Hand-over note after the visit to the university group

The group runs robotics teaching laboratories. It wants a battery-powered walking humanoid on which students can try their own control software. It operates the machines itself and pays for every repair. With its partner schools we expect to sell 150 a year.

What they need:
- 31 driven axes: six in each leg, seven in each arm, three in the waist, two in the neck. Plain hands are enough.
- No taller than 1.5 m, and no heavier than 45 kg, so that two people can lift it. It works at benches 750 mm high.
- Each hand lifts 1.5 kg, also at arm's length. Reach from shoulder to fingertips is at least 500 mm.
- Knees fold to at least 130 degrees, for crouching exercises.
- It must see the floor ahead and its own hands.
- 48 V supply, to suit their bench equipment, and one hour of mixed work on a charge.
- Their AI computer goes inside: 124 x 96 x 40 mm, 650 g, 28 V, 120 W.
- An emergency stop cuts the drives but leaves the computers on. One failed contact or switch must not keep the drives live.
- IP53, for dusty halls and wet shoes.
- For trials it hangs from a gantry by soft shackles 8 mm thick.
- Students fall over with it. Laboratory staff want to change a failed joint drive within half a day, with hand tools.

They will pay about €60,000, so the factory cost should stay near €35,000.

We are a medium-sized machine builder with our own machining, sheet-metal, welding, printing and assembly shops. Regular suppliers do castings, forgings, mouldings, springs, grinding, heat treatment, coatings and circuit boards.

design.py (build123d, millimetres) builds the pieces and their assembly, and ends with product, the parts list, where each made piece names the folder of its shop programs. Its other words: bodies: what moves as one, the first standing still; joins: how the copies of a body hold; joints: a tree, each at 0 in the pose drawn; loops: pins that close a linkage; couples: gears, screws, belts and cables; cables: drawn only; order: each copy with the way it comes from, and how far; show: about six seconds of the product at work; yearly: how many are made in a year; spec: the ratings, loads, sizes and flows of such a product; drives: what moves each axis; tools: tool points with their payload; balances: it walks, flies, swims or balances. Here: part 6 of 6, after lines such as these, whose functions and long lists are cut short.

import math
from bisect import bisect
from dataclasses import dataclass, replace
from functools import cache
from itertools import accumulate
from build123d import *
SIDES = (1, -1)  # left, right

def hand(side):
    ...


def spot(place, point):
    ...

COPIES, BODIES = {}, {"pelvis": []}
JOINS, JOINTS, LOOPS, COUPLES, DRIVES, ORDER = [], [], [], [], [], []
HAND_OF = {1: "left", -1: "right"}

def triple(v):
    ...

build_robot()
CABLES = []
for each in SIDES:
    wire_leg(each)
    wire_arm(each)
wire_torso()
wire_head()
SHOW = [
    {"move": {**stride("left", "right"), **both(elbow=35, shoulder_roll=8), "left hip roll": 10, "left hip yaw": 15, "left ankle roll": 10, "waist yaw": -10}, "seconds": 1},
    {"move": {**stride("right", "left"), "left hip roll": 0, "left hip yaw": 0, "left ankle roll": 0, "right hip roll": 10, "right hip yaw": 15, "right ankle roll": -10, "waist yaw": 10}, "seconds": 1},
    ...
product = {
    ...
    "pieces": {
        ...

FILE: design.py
        **{name: {"bought": name} for name in COPIES if name.startswith(("ISO", "TAPPING", "INSERT"))},  # machine screws of class 10.9 or 12.9; these and the bearing nuts go in with thread locker
        "ISO4035 M6": {"bought": "ISO4035 M6", "finish": "blackened steel"},
    },
    "bodies": BODIES,
    "joins": JOINS,
    "joints": JOINTS,
    "loops": LOOPS,
    "couples": COUPLES,
    "drives": DRIVES,  # at ankles and waist each motor works pitch and roll together, though it is listed under one
    "tools": [{"on": f"{HAND_OF[side].title()} hand-1", "at": triple(spot(hand(side), (0, 0, -100))), "payload_kg": 1.5} for side in SIDES],
    "balances": True,
    # Supply: battery 48 V 9 Ah, 60 A, by two cores of 10 AWG to the power board's 40 A 58 V main fuse, which passes 60 A for some seconds; the controller holds the drives together to 60 A,
    #   and each bus to what its fuse bears. The power button wakes the converters. A 54.6 V 4 A charger feeds the pack from the charge socket, through a diode and the 7 A fuse
    # 48 V drive rail: it passes the relay and then the MOSFETs, and each of the stop button's two contacts holds one of them on, by a lead of its own. The motion computer reads the voltage
    #   behind each, opens each in turn at every start, and won't start if either fails to cut. Each motor and its two encoders sit on the driver board in their own drive. Eight buses of 48 V
    #   and CAN run from drive to drive, each behind its own fuse, with cores and plugs that bear that fuse throughout: each leg (14 AWG, XT60, 25 A); each waist crank, and waist yaw with the
    #   inertial unit (16 AWG, XT30, 15 A); each arm (18 AWG, XT30, 10 A); neck (24 AWG, 3 A). No drive has a brake: stopped, the robot sinks, so it is tried hanging from its lugs
    # CAN: each of the six lines ends in 120 ohm on the power board, and in 120 ohm on the board of its last drive, whose jumper is bridged: lower ankle, wrist roll, waist yaw, neck pitch
    # 28 V 5 A rail (it and the next share the 7 A fuse): AI computer, whose carrier feeds the depth camera by USB, and by one Ethernet pair the head computer with display and face camera
    # 12 V 5 A rail: motion computer, whose cable also brings the six CAN lines, the stop's test lines and the speaker's signal to the power board; the relay's coil; the three fans;
    #   and the LiDAR, behind a 1 A fuse, by a pair of its own through the neck
    "cables": CABLES,
    "order": ORDER,
    "show": SHOW,
    "spec": {"size": [None, None, 1350], "grams": 39500, "volts": 48, "ip": 53},  # head and chest are lapped or sealed, with unbroken windows, and the chest is blown through with filtered air; the limbs' covers shed spray, each drive is shut, and the boards are varnished
}
